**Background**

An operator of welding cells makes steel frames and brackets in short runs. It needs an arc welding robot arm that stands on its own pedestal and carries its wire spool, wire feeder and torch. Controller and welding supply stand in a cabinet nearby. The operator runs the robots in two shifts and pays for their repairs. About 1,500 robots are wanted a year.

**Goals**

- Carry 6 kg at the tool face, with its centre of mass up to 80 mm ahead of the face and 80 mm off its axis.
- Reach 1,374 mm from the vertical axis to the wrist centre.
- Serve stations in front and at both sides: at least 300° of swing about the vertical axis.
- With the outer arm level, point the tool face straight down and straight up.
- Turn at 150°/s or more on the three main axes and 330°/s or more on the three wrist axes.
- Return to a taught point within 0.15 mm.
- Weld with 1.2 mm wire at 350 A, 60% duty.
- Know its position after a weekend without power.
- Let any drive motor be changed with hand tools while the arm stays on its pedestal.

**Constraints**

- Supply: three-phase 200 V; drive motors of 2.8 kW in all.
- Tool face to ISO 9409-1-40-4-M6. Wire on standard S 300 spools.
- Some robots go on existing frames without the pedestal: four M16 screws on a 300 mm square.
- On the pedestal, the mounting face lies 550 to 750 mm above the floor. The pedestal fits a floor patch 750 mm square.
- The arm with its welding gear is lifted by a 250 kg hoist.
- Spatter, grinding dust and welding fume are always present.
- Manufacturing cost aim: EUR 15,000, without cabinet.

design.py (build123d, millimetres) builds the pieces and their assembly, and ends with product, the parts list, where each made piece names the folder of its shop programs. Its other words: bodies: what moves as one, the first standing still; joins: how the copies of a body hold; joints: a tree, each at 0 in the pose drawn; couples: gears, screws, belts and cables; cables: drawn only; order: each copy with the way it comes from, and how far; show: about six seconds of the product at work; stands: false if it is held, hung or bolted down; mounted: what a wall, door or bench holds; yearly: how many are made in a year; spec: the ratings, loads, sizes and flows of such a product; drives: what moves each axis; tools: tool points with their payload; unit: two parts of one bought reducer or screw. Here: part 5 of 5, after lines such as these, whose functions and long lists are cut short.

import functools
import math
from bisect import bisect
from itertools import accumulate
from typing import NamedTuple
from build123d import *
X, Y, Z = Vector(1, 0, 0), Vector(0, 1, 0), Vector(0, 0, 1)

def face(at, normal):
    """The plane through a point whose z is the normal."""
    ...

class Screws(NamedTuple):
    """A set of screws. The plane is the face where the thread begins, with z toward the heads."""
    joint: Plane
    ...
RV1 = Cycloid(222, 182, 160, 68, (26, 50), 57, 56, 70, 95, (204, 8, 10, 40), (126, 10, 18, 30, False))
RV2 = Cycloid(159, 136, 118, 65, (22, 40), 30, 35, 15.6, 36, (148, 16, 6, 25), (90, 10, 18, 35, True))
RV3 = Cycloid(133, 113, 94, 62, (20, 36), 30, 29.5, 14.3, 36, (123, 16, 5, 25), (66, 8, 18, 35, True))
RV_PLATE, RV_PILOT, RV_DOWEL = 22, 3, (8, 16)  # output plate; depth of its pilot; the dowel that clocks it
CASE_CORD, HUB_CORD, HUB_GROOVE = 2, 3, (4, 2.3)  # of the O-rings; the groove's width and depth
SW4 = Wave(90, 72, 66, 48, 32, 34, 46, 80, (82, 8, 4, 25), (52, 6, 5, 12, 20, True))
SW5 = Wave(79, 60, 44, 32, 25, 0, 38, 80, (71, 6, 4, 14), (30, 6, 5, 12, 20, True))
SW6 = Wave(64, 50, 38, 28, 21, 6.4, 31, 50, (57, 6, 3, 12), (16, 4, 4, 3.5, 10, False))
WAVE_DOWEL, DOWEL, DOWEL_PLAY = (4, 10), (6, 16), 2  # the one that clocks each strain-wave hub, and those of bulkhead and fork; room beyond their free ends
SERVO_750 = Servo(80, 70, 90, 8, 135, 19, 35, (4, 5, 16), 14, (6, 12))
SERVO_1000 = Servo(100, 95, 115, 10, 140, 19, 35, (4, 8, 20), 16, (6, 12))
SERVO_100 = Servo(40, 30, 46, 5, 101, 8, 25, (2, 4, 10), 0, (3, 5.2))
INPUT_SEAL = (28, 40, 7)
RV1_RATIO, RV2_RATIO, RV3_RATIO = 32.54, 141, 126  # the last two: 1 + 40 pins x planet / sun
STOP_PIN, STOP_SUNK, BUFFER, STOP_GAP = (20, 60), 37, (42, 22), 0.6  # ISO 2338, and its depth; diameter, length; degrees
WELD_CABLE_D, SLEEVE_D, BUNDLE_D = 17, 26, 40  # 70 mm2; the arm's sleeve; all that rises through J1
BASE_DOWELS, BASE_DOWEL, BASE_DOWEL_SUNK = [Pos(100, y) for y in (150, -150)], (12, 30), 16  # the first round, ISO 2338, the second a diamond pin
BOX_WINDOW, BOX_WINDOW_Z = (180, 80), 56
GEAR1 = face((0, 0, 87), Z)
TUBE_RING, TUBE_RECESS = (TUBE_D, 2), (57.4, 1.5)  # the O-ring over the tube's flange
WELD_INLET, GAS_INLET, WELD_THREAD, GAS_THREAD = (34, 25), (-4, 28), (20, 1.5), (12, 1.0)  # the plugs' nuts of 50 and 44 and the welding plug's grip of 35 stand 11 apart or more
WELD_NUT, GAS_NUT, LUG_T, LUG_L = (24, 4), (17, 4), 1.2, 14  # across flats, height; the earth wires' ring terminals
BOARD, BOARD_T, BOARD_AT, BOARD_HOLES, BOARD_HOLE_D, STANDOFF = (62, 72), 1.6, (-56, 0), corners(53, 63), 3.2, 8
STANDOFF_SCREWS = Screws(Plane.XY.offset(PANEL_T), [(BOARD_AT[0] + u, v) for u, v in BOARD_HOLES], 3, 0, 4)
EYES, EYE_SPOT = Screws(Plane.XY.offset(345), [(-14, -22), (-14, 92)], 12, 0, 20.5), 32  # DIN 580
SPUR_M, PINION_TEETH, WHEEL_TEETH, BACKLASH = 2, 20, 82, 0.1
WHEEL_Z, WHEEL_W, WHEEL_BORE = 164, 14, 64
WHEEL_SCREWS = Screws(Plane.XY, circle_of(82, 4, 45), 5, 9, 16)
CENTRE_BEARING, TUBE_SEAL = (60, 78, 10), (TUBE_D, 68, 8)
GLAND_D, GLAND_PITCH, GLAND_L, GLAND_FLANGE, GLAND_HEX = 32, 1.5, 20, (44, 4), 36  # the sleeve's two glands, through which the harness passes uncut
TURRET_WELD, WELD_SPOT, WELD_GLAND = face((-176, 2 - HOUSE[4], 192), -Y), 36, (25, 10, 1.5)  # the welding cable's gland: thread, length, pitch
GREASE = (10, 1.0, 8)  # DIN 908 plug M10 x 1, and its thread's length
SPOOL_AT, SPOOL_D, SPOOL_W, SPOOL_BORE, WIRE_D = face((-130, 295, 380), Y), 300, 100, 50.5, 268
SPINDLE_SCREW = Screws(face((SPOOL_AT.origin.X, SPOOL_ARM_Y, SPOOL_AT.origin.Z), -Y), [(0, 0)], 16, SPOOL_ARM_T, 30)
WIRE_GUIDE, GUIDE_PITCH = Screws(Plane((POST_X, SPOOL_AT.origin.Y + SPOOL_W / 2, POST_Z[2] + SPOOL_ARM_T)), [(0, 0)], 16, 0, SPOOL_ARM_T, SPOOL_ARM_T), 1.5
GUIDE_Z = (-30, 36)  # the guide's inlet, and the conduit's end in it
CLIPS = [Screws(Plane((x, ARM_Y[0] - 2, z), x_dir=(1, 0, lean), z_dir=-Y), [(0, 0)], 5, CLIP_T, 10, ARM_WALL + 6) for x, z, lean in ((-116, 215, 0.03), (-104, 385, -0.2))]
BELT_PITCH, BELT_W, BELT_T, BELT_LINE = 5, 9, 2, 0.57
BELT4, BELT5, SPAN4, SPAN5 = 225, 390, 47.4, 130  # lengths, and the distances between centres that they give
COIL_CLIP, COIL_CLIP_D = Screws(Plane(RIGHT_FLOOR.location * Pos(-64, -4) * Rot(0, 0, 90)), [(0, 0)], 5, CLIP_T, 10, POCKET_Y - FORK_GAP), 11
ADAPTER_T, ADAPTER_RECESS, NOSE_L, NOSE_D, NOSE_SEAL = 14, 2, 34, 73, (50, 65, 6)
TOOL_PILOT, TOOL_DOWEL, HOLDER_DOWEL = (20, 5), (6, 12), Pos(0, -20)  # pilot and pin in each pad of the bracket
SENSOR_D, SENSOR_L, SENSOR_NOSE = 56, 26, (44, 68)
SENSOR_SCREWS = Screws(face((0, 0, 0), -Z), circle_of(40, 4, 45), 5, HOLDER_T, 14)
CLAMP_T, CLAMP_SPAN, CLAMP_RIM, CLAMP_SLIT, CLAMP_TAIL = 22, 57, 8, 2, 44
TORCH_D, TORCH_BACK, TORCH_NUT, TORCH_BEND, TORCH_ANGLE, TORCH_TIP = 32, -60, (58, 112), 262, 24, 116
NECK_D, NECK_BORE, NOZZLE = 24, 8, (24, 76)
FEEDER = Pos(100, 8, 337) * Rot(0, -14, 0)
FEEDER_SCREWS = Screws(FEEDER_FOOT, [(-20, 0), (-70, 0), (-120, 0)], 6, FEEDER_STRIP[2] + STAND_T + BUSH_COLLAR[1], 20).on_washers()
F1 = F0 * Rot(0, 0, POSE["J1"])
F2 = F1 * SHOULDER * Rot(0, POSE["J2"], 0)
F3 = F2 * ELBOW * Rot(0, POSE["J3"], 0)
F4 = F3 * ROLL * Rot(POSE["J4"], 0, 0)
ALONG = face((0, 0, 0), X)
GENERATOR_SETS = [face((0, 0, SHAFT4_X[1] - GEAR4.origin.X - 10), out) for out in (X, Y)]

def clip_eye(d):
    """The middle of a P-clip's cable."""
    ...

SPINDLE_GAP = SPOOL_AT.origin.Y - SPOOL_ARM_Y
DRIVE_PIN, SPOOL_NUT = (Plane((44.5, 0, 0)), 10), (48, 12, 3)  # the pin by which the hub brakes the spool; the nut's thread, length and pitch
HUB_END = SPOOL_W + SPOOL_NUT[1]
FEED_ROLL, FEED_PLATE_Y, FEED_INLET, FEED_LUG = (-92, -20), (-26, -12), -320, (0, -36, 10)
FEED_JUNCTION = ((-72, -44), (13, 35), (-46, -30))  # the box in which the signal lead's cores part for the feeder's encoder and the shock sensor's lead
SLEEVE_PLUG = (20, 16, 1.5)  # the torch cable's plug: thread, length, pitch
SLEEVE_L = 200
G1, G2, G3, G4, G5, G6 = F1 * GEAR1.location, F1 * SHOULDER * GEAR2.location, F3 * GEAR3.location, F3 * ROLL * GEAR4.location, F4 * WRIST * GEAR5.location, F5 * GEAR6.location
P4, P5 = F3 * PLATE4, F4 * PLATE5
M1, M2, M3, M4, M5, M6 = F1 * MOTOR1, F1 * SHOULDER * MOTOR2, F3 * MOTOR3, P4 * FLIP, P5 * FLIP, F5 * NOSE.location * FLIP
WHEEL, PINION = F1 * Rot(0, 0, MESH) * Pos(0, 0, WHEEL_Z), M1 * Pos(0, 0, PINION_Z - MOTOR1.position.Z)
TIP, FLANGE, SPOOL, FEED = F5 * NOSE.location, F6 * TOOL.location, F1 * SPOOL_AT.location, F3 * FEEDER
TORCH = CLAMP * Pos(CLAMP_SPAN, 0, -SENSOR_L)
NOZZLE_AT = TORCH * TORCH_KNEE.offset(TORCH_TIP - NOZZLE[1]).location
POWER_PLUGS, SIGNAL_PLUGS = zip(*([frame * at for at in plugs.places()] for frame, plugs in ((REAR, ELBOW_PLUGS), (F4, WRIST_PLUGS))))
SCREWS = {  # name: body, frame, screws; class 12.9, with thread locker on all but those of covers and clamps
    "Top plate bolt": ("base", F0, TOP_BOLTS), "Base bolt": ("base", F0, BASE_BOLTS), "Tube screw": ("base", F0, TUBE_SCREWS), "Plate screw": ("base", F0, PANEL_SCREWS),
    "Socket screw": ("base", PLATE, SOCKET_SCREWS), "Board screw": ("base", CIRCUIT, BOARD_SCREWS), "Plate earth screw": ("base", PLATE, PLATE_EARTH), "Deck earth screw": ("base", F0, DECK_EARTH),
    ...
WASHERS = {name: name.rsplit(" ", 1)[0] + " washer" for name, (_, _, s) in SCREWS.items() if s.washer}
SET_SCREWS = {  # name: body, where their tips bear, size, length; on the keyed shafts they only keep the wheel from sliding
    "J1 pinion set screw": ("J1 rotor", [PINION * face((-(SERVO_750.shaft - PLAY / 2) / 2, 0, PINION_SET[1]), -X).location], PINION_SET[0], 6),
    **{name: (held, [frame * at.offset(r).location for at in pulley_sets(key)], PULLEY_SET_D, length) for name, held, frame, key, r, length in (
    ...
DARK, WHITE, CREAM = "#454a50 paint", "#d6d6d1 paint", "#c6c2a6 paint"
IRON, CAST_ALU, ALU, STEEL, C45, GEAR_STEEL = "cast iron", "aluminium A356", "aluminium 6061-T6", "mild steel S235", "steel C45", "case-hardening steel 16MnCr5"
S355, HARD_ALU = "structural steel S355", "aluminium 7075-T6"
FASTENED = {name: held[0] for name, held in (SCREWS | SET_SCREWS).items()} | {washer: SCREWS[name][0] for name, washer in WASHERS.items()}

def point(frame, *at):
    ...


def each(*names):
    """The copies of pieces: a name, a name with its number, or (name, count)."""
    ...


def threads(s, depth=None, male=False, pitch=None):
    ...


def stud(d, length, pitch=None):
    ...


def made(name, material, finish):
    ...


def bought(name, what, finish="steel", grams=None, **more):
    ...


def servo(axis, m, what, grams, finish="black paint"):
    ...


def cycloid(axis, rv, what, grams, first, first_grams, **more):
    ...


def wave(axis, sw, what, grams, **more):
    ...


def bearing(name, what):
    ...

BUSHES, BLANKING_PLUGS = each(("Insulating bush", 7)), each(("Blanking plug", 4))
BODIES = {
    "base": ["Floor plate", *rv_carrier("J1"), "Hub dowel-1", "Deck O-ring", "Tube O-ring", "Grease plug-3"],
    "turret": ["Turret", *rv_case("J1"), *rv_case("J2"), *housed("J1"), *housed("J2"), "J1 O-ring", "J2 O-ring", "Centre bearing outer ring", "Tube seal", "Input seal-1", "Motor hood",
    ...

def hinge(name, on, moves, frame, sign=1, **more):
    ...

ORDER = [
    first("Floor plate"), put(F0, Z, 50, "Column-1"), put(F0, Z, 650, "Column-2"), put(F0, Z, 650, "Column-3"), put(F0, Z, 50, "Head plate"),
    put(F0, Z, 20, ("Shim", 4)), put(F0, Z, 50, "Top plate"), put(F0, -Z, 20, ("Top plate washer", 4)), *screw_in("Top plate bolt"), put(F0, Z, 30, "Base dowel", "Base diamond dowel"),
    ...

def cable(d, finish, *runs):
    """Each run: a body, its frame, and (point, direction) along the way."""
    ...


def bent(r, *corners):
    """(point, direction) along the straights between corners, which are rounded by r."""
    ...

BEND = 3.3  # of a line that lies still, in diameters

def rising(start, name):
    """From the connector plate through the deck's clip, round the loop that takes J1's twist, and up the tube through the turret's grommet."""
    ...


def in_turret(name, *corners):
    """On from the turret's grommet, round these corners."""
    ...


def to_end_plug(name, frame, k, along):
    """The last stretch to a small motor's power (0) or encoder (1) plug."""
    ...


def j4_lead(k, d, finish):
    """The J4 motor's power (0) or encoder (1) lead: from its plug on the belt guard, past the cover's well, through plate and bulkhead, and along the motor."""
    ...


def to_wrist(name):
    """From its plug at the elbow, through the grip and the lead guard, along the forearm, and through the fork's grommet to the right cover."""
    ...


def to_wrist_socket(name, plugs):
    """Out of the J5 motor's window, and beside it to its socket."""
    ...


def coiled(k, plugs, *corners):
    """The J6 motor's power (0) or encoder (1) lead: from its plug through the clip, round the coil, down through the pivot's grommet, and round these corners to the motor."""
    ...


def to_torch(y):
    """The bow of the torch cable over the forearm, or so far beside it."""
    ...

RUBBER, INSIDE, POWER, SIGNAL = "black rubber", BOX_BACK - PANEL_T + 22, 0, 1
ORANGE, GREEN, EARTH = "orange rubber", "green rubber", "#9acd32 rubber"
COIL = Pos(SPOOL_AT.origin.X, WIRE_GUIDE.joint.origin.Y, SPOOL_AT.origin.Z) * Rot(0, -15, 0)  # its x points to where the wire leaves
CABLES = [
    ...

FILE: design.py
    cable(WELD_CABLE_D, RUBBER, *rising((INSIDE - 4, WELD_INLET[0], BOX_WINDOW_Z - WELD_INLET[1]), "welding"),
          in_turret("welding", (58, -3, 265), (163, -28, 240), (163, 95, 238), (-190, 95, 226), (-186, -30, 200), TURRET_WELD.offset(-45).origin, TURRET_WELD.offset(76).origin, (-105, -208, 196)),
          ("turret", F1, ((56, -242, 202), (1, 0, 0.15)), ((128, -225, 290), (-0.1, 0.3, 1))),
          *(("upper arm", F2 * at.joint.location, (clip_eye(WELD_CABLE_D), Y)) for at in CLIPS),
          ("elbow", F3, ((-70, -150, 170), (0.3, -0.1, 1)), *bent(BEND * WELD_CABLE_D, (56, -162, 316), (172, -162, 358), *((FEEDER * Pos(FEED_LUG) * Pos(x, 0)).position for x in (74, 0))))),
    j4_lead(0, 6, ORANGE), j4_lead(1, 5, GREEN),
    cable(6, ORANGE, *to_wrist("J5 power"), ("forearm", F4, *bent(20, (489, -36, 5), (489, -59, 5), (512, -59, 6))), to_end_plug("forearm", M5, 0, X)),
    cable(5, GREEN, *to_wrist("J5 encoder"), ("forearm", F4, *bent(17, (489, -36, -5), (489, -59, -6), (507, -59, -6))), to_end_plug("forearm", M5, 1, X)),
    cable(6, ORANGE, *to_wrist("J6 power"), to_wrist_socket("J6 power", POWER_PLUGS)),
    cable(5, GREEN, *to_wrist("J6 encoder"), to_wrist_socket("J6 encoder", SIGNAL_PLUGS)),
    cable(6, ORANGE, *coiled(0, POWER_PLUGS, (-14, 0, 0), (26, 1, 14))),
    cable(5, GREEN, *coiled(1, SIGNAL_PLUGS, (0, -6, 14), (26, -6, 26))),
    cable(7, RUBBER, ("elbow", FEED, ((-3, 40, -32), (1, 0, -0.6)), ((35, 28, -54), (1, -0.3, 0)), ((66, 10, -19), (0, -0.4, 1)))),
    cable(22, "#2a2d2b rubber", ("elbow", FEED, ((SLEEVE_L, 0, 0), X)), *to_torch(0), ("flange", TORCH, ((0, 0, TORCH_BACK), Z))),
    cable(4, RUBBER, ("elbow", FEED, ((FEED_JUNCTION[0][1], 18, -36), X), ((0, 18, -32), (1, 0, 0.1)), ((90, 22, -24), X), ((SLEEVE_L, 16, -16), X)), *to_torch(14),
          ("flange", TORCH, ((-14, 14, TORCH_BACK), Z), ((-22, 40, -10), (-0.5, 0.3, 1)), ((-CLAMP_SPAN, SENSOR_D / 2 - 1, SENSOR_L / 2), -Y))),
    cable(10, RUBBER, ("elbow", FEED, ((FEED_INLET, 0, 0), -X)),
          ("turret", F1, ((-440, 0, 900), (-0.6, 0, -0.8)), ((-565, 35, 760), (-0.7, 0.4, -0.55)), ((-670, 140, 712), (-0.6, 0.8, 0)), ((-715, 255, 800), (0.1, 0.3, 1)), ((-520, 270, 889), X),
           ((-305, 305, 868), (1, 0.17, -0.15)), ((-130, 338, 812), (1, 0.12, -0.7)), (WIRE_GUIDE.joint.offset(GUIDE_Z[1]).origin, -Z))),
    cable(1.2, "copper", ("turret", F1, (WIRE_GUIDE.joint.offset(GUIDE_Z[0] + 10).origin, (0.25, 0, -1))), ("turret", F1 * COIL, ((WIRE_D / 2, 0, 0), -Z))),
]

SPUR_RATIO = WHEEL_TEETH / PINION_TEETH
TORCH_UNIT, FEEDER_UNIT, SPINDLE_UNIT = "robot MIG torch 350 A, air cooled", "wire feeder unit with gear motor 42 V 80 W, encoder, gas valve and junction box", "spool spindle with friction brake"
WIRE_UNIT = "welding wire 1.2 mm on an S 300 spool"
product = {
    "name": "Six-axis arc welding robot",
    "yearly": 1500,
    "pieces": (
        made("Floor plate", STEEL, CREAM) | made("Column", STEEL, CREAM) | made("Head plate", STEEL, CREAM) | made("Top plate", STEEL, CREAM) | made("Base", IRON, DARK) | made("Cable tube", C45, "blackened steel")
        | made("Connector plate", STEEL, DARK) | made("Battery board", "FR4", "green") | made("Turret", IRON, DARK) | made("Motor hood", "ABS V0", "#3c4046 plastic")
        | made("J1 wheel", GEAR_STEEL, "steel") | made("J1 pinion", GEAR_STEEL, "steel") | made("Spool bracket", S355, DARK) | made("Upper arm", CAST_ALU, WHITE)
        | made("J2 hub cap", STEEL, WHITE) | made("J3 hub cap", STEEL, WHITE) | made("Battery cover", "ABS V0", "#3c4046 plastic")
        | made("J4 hub", HARD_ALU, "aluminium") | made("Belt guard", STEEL, "zinc steel") | made("Feeder insulator", "phenolic laminate", "#26221e plastic")
        | made("Elbow housing", CAST_ALU, WHITE) | made("Bulkhead", ALU, WHITE) | made("Elbow cover", "ABS V0", "#d6d6d1 plastic") | made("J4 shaft", C45, "steel")
        | made("Lead guard", "stainless steel 304", "stainless steel") | made("Guard bearing", "acetal (POM)", "black plastic")
        | made("Motor plate", STEEL, "zinc steel") | made("Motor pulley", ALU, "aluminium") | made("J4 pulley", ALU, "aluminium")
        | made("J5 pulley", ALU, "aluminium") | made("Forearm", CAST_ALU, WHITE) | made("Wrist fork", CAST_ALU, WHITE) | made("Side cover", "ABS V0", "#d6d6d1 plastic")
        | made("Wrist pivot", C45, "blackened steel") | made("Wrist body", CAST_ALU, WHITE) | made("J6 adapter", ALU, WHITE) | made("Nose cap", ALU, WHITE) | made("Tool flange", C45, "blackened steel")
        | made("Insulator", "phenolic laminate", "#26221e plastic") | made("Torch bracket", S355, "#5c5140 paint") | made("Torch clamp", ALU, "aluminium") | made("Feeder bracket", STEEL, WHITE)
        | servo("J1", SERVO_750, "750 W", 3100, "#8b8c92 paint") | servo("J2", SERVO_1000, "1000 W", 4500, "#2b2e30 paint") | servo("J3", SERVO_750, "750 W", 3100, "#8b8c92 paint")
        | servo("J4", SERVO_100, "100 W", 650) | servo("J5", SERVO_100, "100 W", 650) | servo("J6", SERVO_100, "100 W", 650)
        | cycloid("J1", RV1, "hollow cycloidal reducer RV-50C", 14600, "centre gear", 680, threads=threads(WHEEL_SCREWS.moved(Pos(0, 0, WHEEL_Z - GEAR1.origin.Z)), 8))
        | cycloid("J2", RV2, "cycloidal reducer RV-42N-141", 6300, "input gear", 95) | cycloid("J3", RV3, "cycloidal reducer RV-25N-126", 3800, "input gear", 95)
        | wave("J4", SW4, "size 20, hollow", 1380, threads=[hole for at in GENERATOR_SETS for hole in threads(Screws(at.offset(SW4.bore / 2), [(0, 0)], 4, 0, 5), 4.5)])
        | wave("J5", SW5, "size 17, with input shaft", 680) | wave("J6", SW6, "size 14", 420)
        | bearing("Centre", "ball bearing 6812, 60 x 78 x 10") | bearing("Rear", "BEARING 6805") | bearing("Forearm", "ball bearing 6815-2RS, 75 x 95 x 10") | bearing("Pivot", "ball bearing 6812-2RS, 60 x 78 x 10")
        | {name: {"bought": f"oil seal {a} x {b} x {c} NBR", "material": "rubber NBR", "finish": RUBBER} for name, (a, b, c) in (("Tube seal", TUBE_SEAL), ("Input seal", INPUT_SEAL), ("Nose seal", NOSE_SEAL))}
        | bought("J4 belt", f"toothed belt HTD {BELT4}-5M-{BELT_W}", RUBBER, 8, material="rubber CR") | bought("J5 belt", f"toothed belt HTD {BELT5}-5M-{BELT_W}", RUBBER, 14, material="rubber CR")
        | {name: {"bought": f"ORING {bore}x{cord}", "material": "rubber NBR", "finish": RUBBER}
           for name, (bore, cord) in (("Deck O-ring", (RV1.ring, HUB_CORD)), ("Hub O-ring", (RV2.ring, HUB_CORD)), ("Tube O-ring", TUBE_RING))}
        | bought("Base washer", "ISO7089 M16") | bought("Top plate washer", "ISO7089 M16") | bought("Shim", "laminated steel peel shim 17 x 40 x 2") | bought("Slot washer", "ISO7089 M4")
        | {washer: {"bought": f"ISO7089 M{SCREWS[name][2].size}"} for name, washer in WASHERS.items()}
        | {name: {"bought": f"ISO2338 {d}x{length}"} for name, (d, length) in (("Dowel", DOWEL), ("Base dowel", BASE_DOWEL), ("Stop pin", STOP_PIN))}
        | {name: {"bought": f"diamond dowel pin {d} x {length}, hardened and ground", "finish": "steel"} for name, (d, length) in (
            ("Hub dowel", RV_DOWEL), ("Tool dowel", TOOL_DOWEL), ("Gear dowel", WAVE_DOWEL), ("Pivot dowel", WAVE_DOWEL), ("Diamond dowel", DOWEL), ("Base diamond dowel", BASE_DOWEL))}
        | bought("Stop buffer", "polyurethane tube buffer 42 x 20 x 22, 92 Shore A", "black plastic", 30, material="TPU")
        | bought("Eye bolt", "lifting eye bolt DIN 580 M12, 340 kg", "zinc steel", 180, threads=stud(EYES.size, EYES.length))
        | bought("Insulating bush", "glass-epoxy shoulder bush for M6", "#b9b27a plastic", 1) | bought("Guard bush", "tube end bush 17.5 x 16", "black plastic", 1, material="PA6")
        | bought("Earth lug", "ring terminal M4 for the 2.5 mm2 earth wire", "zinc steel", 1)
        | {name: {"bought": what, "material": "rubber NBR", "finish": RUBBER} for name, what in (
            ("Grommet", "cable grommet 22 x 18"), ("Grommet strip", "self-adhesive grommet strip 9.5 x 0.8"), ("Board grommet", "cable grommet 8 x 4"), ("Harness grommet", "slit multi-hole cable grommet 56, strain relief for fifteen lines"),
            ("Lead grip", "slit multi-hole cable grommet 17.5, strain relief for four leads"), ("Fork grommet", "slit multi-hole cable grommet 44, strain relief for four leads"),
            ("Pivot grommet", "slit multi-hole cable grommet 40, strain relief for two leads"), ("Blanking plug", "blanking plug 13"), ("Gear plug", "sealing plug 6.4"))}
        | {f"{use} lead {half}": {"bought": f"keyed latching connector, {what}", "finish": "#e6e2d2 plastic", "grams": 5}
           for use, what in (("Power", "12 pins, 250 V 5 A"), ("Signal", "14 pins, 50 V 1 A"), ("J4 power", "6 pins, 250 V 5 A"), ("J4 encoder", "7 pins, 50 V 1 A")) for half in ("socket", "plug")}
        | {name: {"bought": f"lock nut M{d} x {pitch:g}", "finish": "brass", "threads": threads(Screws(Plane.XY, [(0, 0)], d, 0, 0), nut[1], pitch=pitch)}
           for name, (d, pitch), nut in (("Socket lock nut", WELD_THREAD, WELD_NUT), ("Inlet lock nut", GAS_THREAD, GAS_NUT))}
        | bought("Stand-off", "hexagon spacer M3 x 8, male and female", "brass", threads=stud(3, STANDOFF_SCREWS.length) + threads(Screws(Plane.XY.offset(STANDOFF), [(0, 0)], 3, 0, 6), 6))
        | bought("Power socket", "keyed round socket MIL-C-5015 shell 28, 37 pins, 500 V 13 A", "#59604a paint", 90)
        | bought("Signal socket", "keyed round socket MIL-C-5015 shell 24, 24 pins", "#59604a paint", 70)
        | bought("Welding socket", "insulated welding cable socket 50-70, 400 A", "black plastic", 110, threads=stud(WELD_THREAD[0], 18, WELD_THREAD[1]))
        | bought("Gas inlet", "hose nipple M12 x 1", "brass", threads=stud(GAS_THREAD[0], 12, GAS_THREAD[1]))
        | {name: {"bought": f"{what} conduit gland M{GLAND_D} x {GLAND_PITCH} with strain relief", "finish": "black plastic", "grams": grams, "threads": stud(GLAND_D, GLAND_L, GLAND_PITCH)}
           for name, what, grams in (("Sleeve elbow", "swivelling right-angle", 60), ("Sleeve gland", "straight", 30))}
        | bought("Welding gland", "cable gland M25 x 1.5", "black plastic", 20, threads=stud(*WELD_GLAND))
        | bought("Sleeve holder", f"conduit holder {SLEEVE_D} mm with latching lid", "black plastic", 7, material="PA6") | bought("Harness clip", f"cushioned P-clip {BUNDLE_D} mm", "zinc steel", 20)
        | bought("Wire guide", "insulating wire inlet guide M16 x 1.5 with conduit clamp", "black plastic", 16, material="PA6", threads=stud(WIRE_GUIDE.size, WIRE_GUIDE.length, GUIDE_PITCH))
        | bought("Grease plug", "screw plug DIN 908 M10 x 1 with sealing ring", "blackened steel", threads=stud(GREASE[0], GREASE[2], GREASE[1]))
        | bought("Drain plug", "taper screw plug DIN 906 M10 x 1", "blackened steel", threads=stud(GREASE[0], GREASE[2], GREASE[1])) | bought("Cable clip", f"cushioned P-clip {WELD_CABLE_D} mm", "zinc steel", 10)
        | bought("Coil clip", f"cushioned P-clip {COIL_CLIP_D} mm", "zinc steel", 6)
        | bought("Spool spindle", SPINDLE_UNIT, "#2b2e30 plastic", 600, threads=threads(SPINDLE_SCREW._replace(joint=face((0, 0, -SPINDLE_GAP), -Z))))
        | bought("Spool hub", SPINDLE_UNIT, "#2b2e30 plastic", 250, threads=threads(Screws(Plane.XY.offset(HUB_END), [(0, 0)], SPOOL_NUT[0], 0, 0), SPOOL_NUT[1] + 5, True, SPOOL_NUT[2]))
        | bought("Spool nut", "spool retaining nut M48 x 3", "#2b2e30 plastic", 40, threads=threads(Screws(face((0, 0, 0), -Z), [(0, 0)], SPOOL_NUT[0], 0, 0), SPOOL_NUT[1], pitch=SPOOL_NUT[2]))
        | bought("Spool", WIRE_UNIT, "#272d2d plastic", 700) | bought("Welding wire", WIRE_UNIT, "copper", 12000)
        | bought("Wire feeder", FEEDER_UNIT, "#8a897e paint", 5000,
                 threads=threads(FEEDER_SCREWS.moved(FEEDER.inverse())) + threads(Screws(ALONG, [(0, 0)], SLEEVE_PLUG[0], 0, 0), SLEEVE_PLUG[1] + 3, pitch=SLEEVE_PLUG[2]))
        | bought("Torch cable sleeve", "torch cable's plug with its kink guard, 350 A", "#9c2c44 plastic", 450, threads=stud(*SLEEVE_PLUG))
        | bought("Shock sensor", "torch shock sensor with two break contacts, 24 V", "aluminium", 450, threads=threads(SENSOR_SCREWS))
        | bought("Torch body", TORCH_UNIT, "#242424 plastic", 420) | bought("Torch neck", TORCH_UNIT, "#1c1d1a plastic", 300) | bought("Gas nozzle", TORCH_UNIT, "#8d7365 paint", 90) | bought("Contact tip", TORCH_UNIT, "copper", 25)
        | {name: {"bought": f"ISO4762 M{s.size}x{s.length}", "finish": "blackened steel"} for name, (_, _, s) in SCREWS.items()}
        | {name: {"bought": f"ISO4026 M{size}x{length}"} for name, (_, _, size, length) in SET_SCREWS.items()}),
    "bodies": {body_name: each(*names, *(name for name, held in FASTENED.items() if held == body_name)) for body_name, names in BODIES.items()},

    "joins": [
        *([tube, plate, "weld"] for tube in each(("Column", 3)) for plate in ("Floor plate-1", "Head plate-1")),  # MAG fillet welds
        *([copy, *each(holder), "press"] for holder, *pressed in (
            ("Top plate", "Base dowel", "Base diamond dowel"), ("Base", "Hub dowel-1"), ("Upper arm", "Hub dowel-2", "Hub dowel-3"),
            ("Tool flange", "Gear dowel-2"), ("J6 flexspline", "Gear plug"), ("Insulator", ("Tool dowel", 2)),
            ("J1 centre gear", "Centre bearing inner ring"), ("J4 shaft", "Rear bearing inner ring"), ("J4 hub", "Forearm bearing inner ring"), ("Wrist body", "Gear dowel-1"),
            ("Turret", "Tube seal", "Input seal-1", ("Stop pin", 2), "Harness grommet"), ("Elbow housing", "Input seal-2", "Stop pin-3", "Dowel", "Diamond dowel-1", "Gear dowel-3"),
            *((f"Stop pin-{k}", f"Stop buffer-{k}") for k in (1, 2, 3)), ("Guard bearing", "Lead grip"), ("Forearm", "Diamond dowel-2"),
            ("Wrist fork", "Fork grommet", *BLANKING_PLUGS), ("Wrist pivot", "Pivot dowel", "Pivot grommet", "Pivot bearing inner ring"), ("Nose cap", "Nose seal")) for copy in each(*pressed)),
        *([*each(a, b), "glue"] for a, b in (  # retaining compound
            ("Lead guard", "J4 hub"), ("Lead guard", "Guard bush"), ("Centre bearing outer ring", "Turret"), ("Rear bearing outer ring", "Bulkhead"), ("Forearm bearing outer ring", "Elbow housing"),
            ("Pivot bearing outer ring", "Wrist fork"))),
        ["Grommet strip-1", "Bulkhead-1", "glue"],
        ["Torch clamp-1", "Shock sensor-1", "clamp"], ["Torch clamp-1", "Torch body-1", "clamp"]],
    "joints": [
        hinge("J1", "base", "turret", G1), hinge("J2", "turret", "upper arm", G2), hinge("J3", "upper arm", "elbow", G3),
        hinge("J4", "elbow", "forearm", G4), hinge("J5", "forearm", "wrist", G5), hinge("J6", "wrist", "flange", G6, -1),
        hinge("J1 centre", "turret", "J1 centre", WHEEL), hinge("J1 rotor", "turret", "J1 rotor", M1), hinge("J2 rotor", "turret", "J2 rotor", M2), hinge("J3 rotor", "elbow", "J3 rotor", M3),
        hinge("J4 input", "elbow", "J4 input", G4), hinge("J4 rotor", "elbow", "J4 rotor", M4), hinge("J5 input", "forearm", "J5 input", G5), hinge("J5 rotor", "forearm", "J5 rotor", P5),
        hinge("J6 rotor", "wrist", "J6 rotor", TIP), hinge("spool", "turret", "spool", SPOOL, holds_by=["Spool spindle-1", "Spool hub-1"])],
    "couples": [
        *({"follows": follows, "drive": axis, "ratio": ratio, "between": each(f"{axis} {a}", f"{axis} {b}"), "unit": True} for follows, axis, ratio, a, b in (
            ("J1 centre", "J1", -RV1_RATIO, "centre gear", "reducer carrier"), ("J2 rotor", "J2", RV2_RATIO, "input gear", "crankshaft"), ("J3 rotor", "J3", -RV3_RATIO, "input gear", "crankshaft"),
            ("J4 input", "J4", SW4.ratio + 1, "wave generator", "circular spline"), ("J5 input", "J5", -SW5.ratio, "wave generator", "flexspline"), ("J6 rotor", "J6", -SW6.ratio, "wave generator", "flexspline"))),
        {"follows": "J1 rotor", "drive": "J1 centre", "ratio": -SPUR_RATIO, "between": ["J1 pinion-1", "J1 wheel-1"]},
        {"follows": "J4 rotor", "drive": "J4 input", "between": ["Motor pulley-1", "J4 pulley-1"], "belt": "J4 belt-1"},
        {"follows": "J5 rotor", "drive": "J5 input", "between": ["Motor pulley-2", "J5 pulley-1"], "belt": "J5 belt-1"}],
    # The motors give 2.4 / 7.1, 3.2 / 9.5 and 0.32 / 0.95 N m, the gears (133, 141, 126, 94.5, 93.3 and 50 to 1) 75 to 85% of it; where a gear's own rating is lower, that stands.
    "drives": [{"joint": axis, "by": [f"{axis} motor stator-1", f"{axis} motor rotor-1"], "rated": rated, "peak": peak, "speed": speed, "brake": True} for axis, rated, peak, speed in (
        ("J1", 255, 750, 170), ("J2", 380, 1029, 190), ("J3", 240, 612, 190), ("J4", 23, 68, 370), ("J5", 23, 56, 375), ("J6", 7, 23, 600))],
    "tools": [{"on": "Tool flange-1", "at": point(FLANGE, 0, 0, 0), "payload_kg": 6}],
    "cables": CABLES,
    "order": ORDER,
    "show": [
        {"move": {"J1": -55, "J2": 35, "J3": 15, "J5": -35}, "seconds": 1.3},
        {"move": {"J1": -25, "J2": 42, "J3": 8, "J4": 25, "J5": -30, "J6": 45, "spool": 120}, "seconds": 1.8, "steady": True},
        {"move": {"J1": 40, "J2": 0, "J3": -15, "J4": 0, "J5": -50, "J6": 0}, "seconds": 1},
        {"move": {"J1": 120, "J2": 38, "J3": 12, "J4": -35, "J5": -30, "J6": -60}, "seconds": 1.2},
        {"move": {"J1": 0, "J2": 0, "J3": 0, "J4": 0, "J5": 0, "J6": 0}, "seconds": 1.5}],
    "stands": False, "mounted": ["Floor plate-1"],
    "spec": {"grams": 161000 + 200000 + 16000 + 9000, "volts": 200, "watts": 2800, "mates": [["Tool flange-1", "PCD 40"], ["Base-1", "holes 300"]],
             "flows": [{"of": "argon", "bar": 0.3, "in": point(TORCH, 0, 0, TORCH_BACK + 2), "out": point(NOZZLE_AT, 5.8, 0, NOZZLE[1] - 4), "bore": 3}]},
}
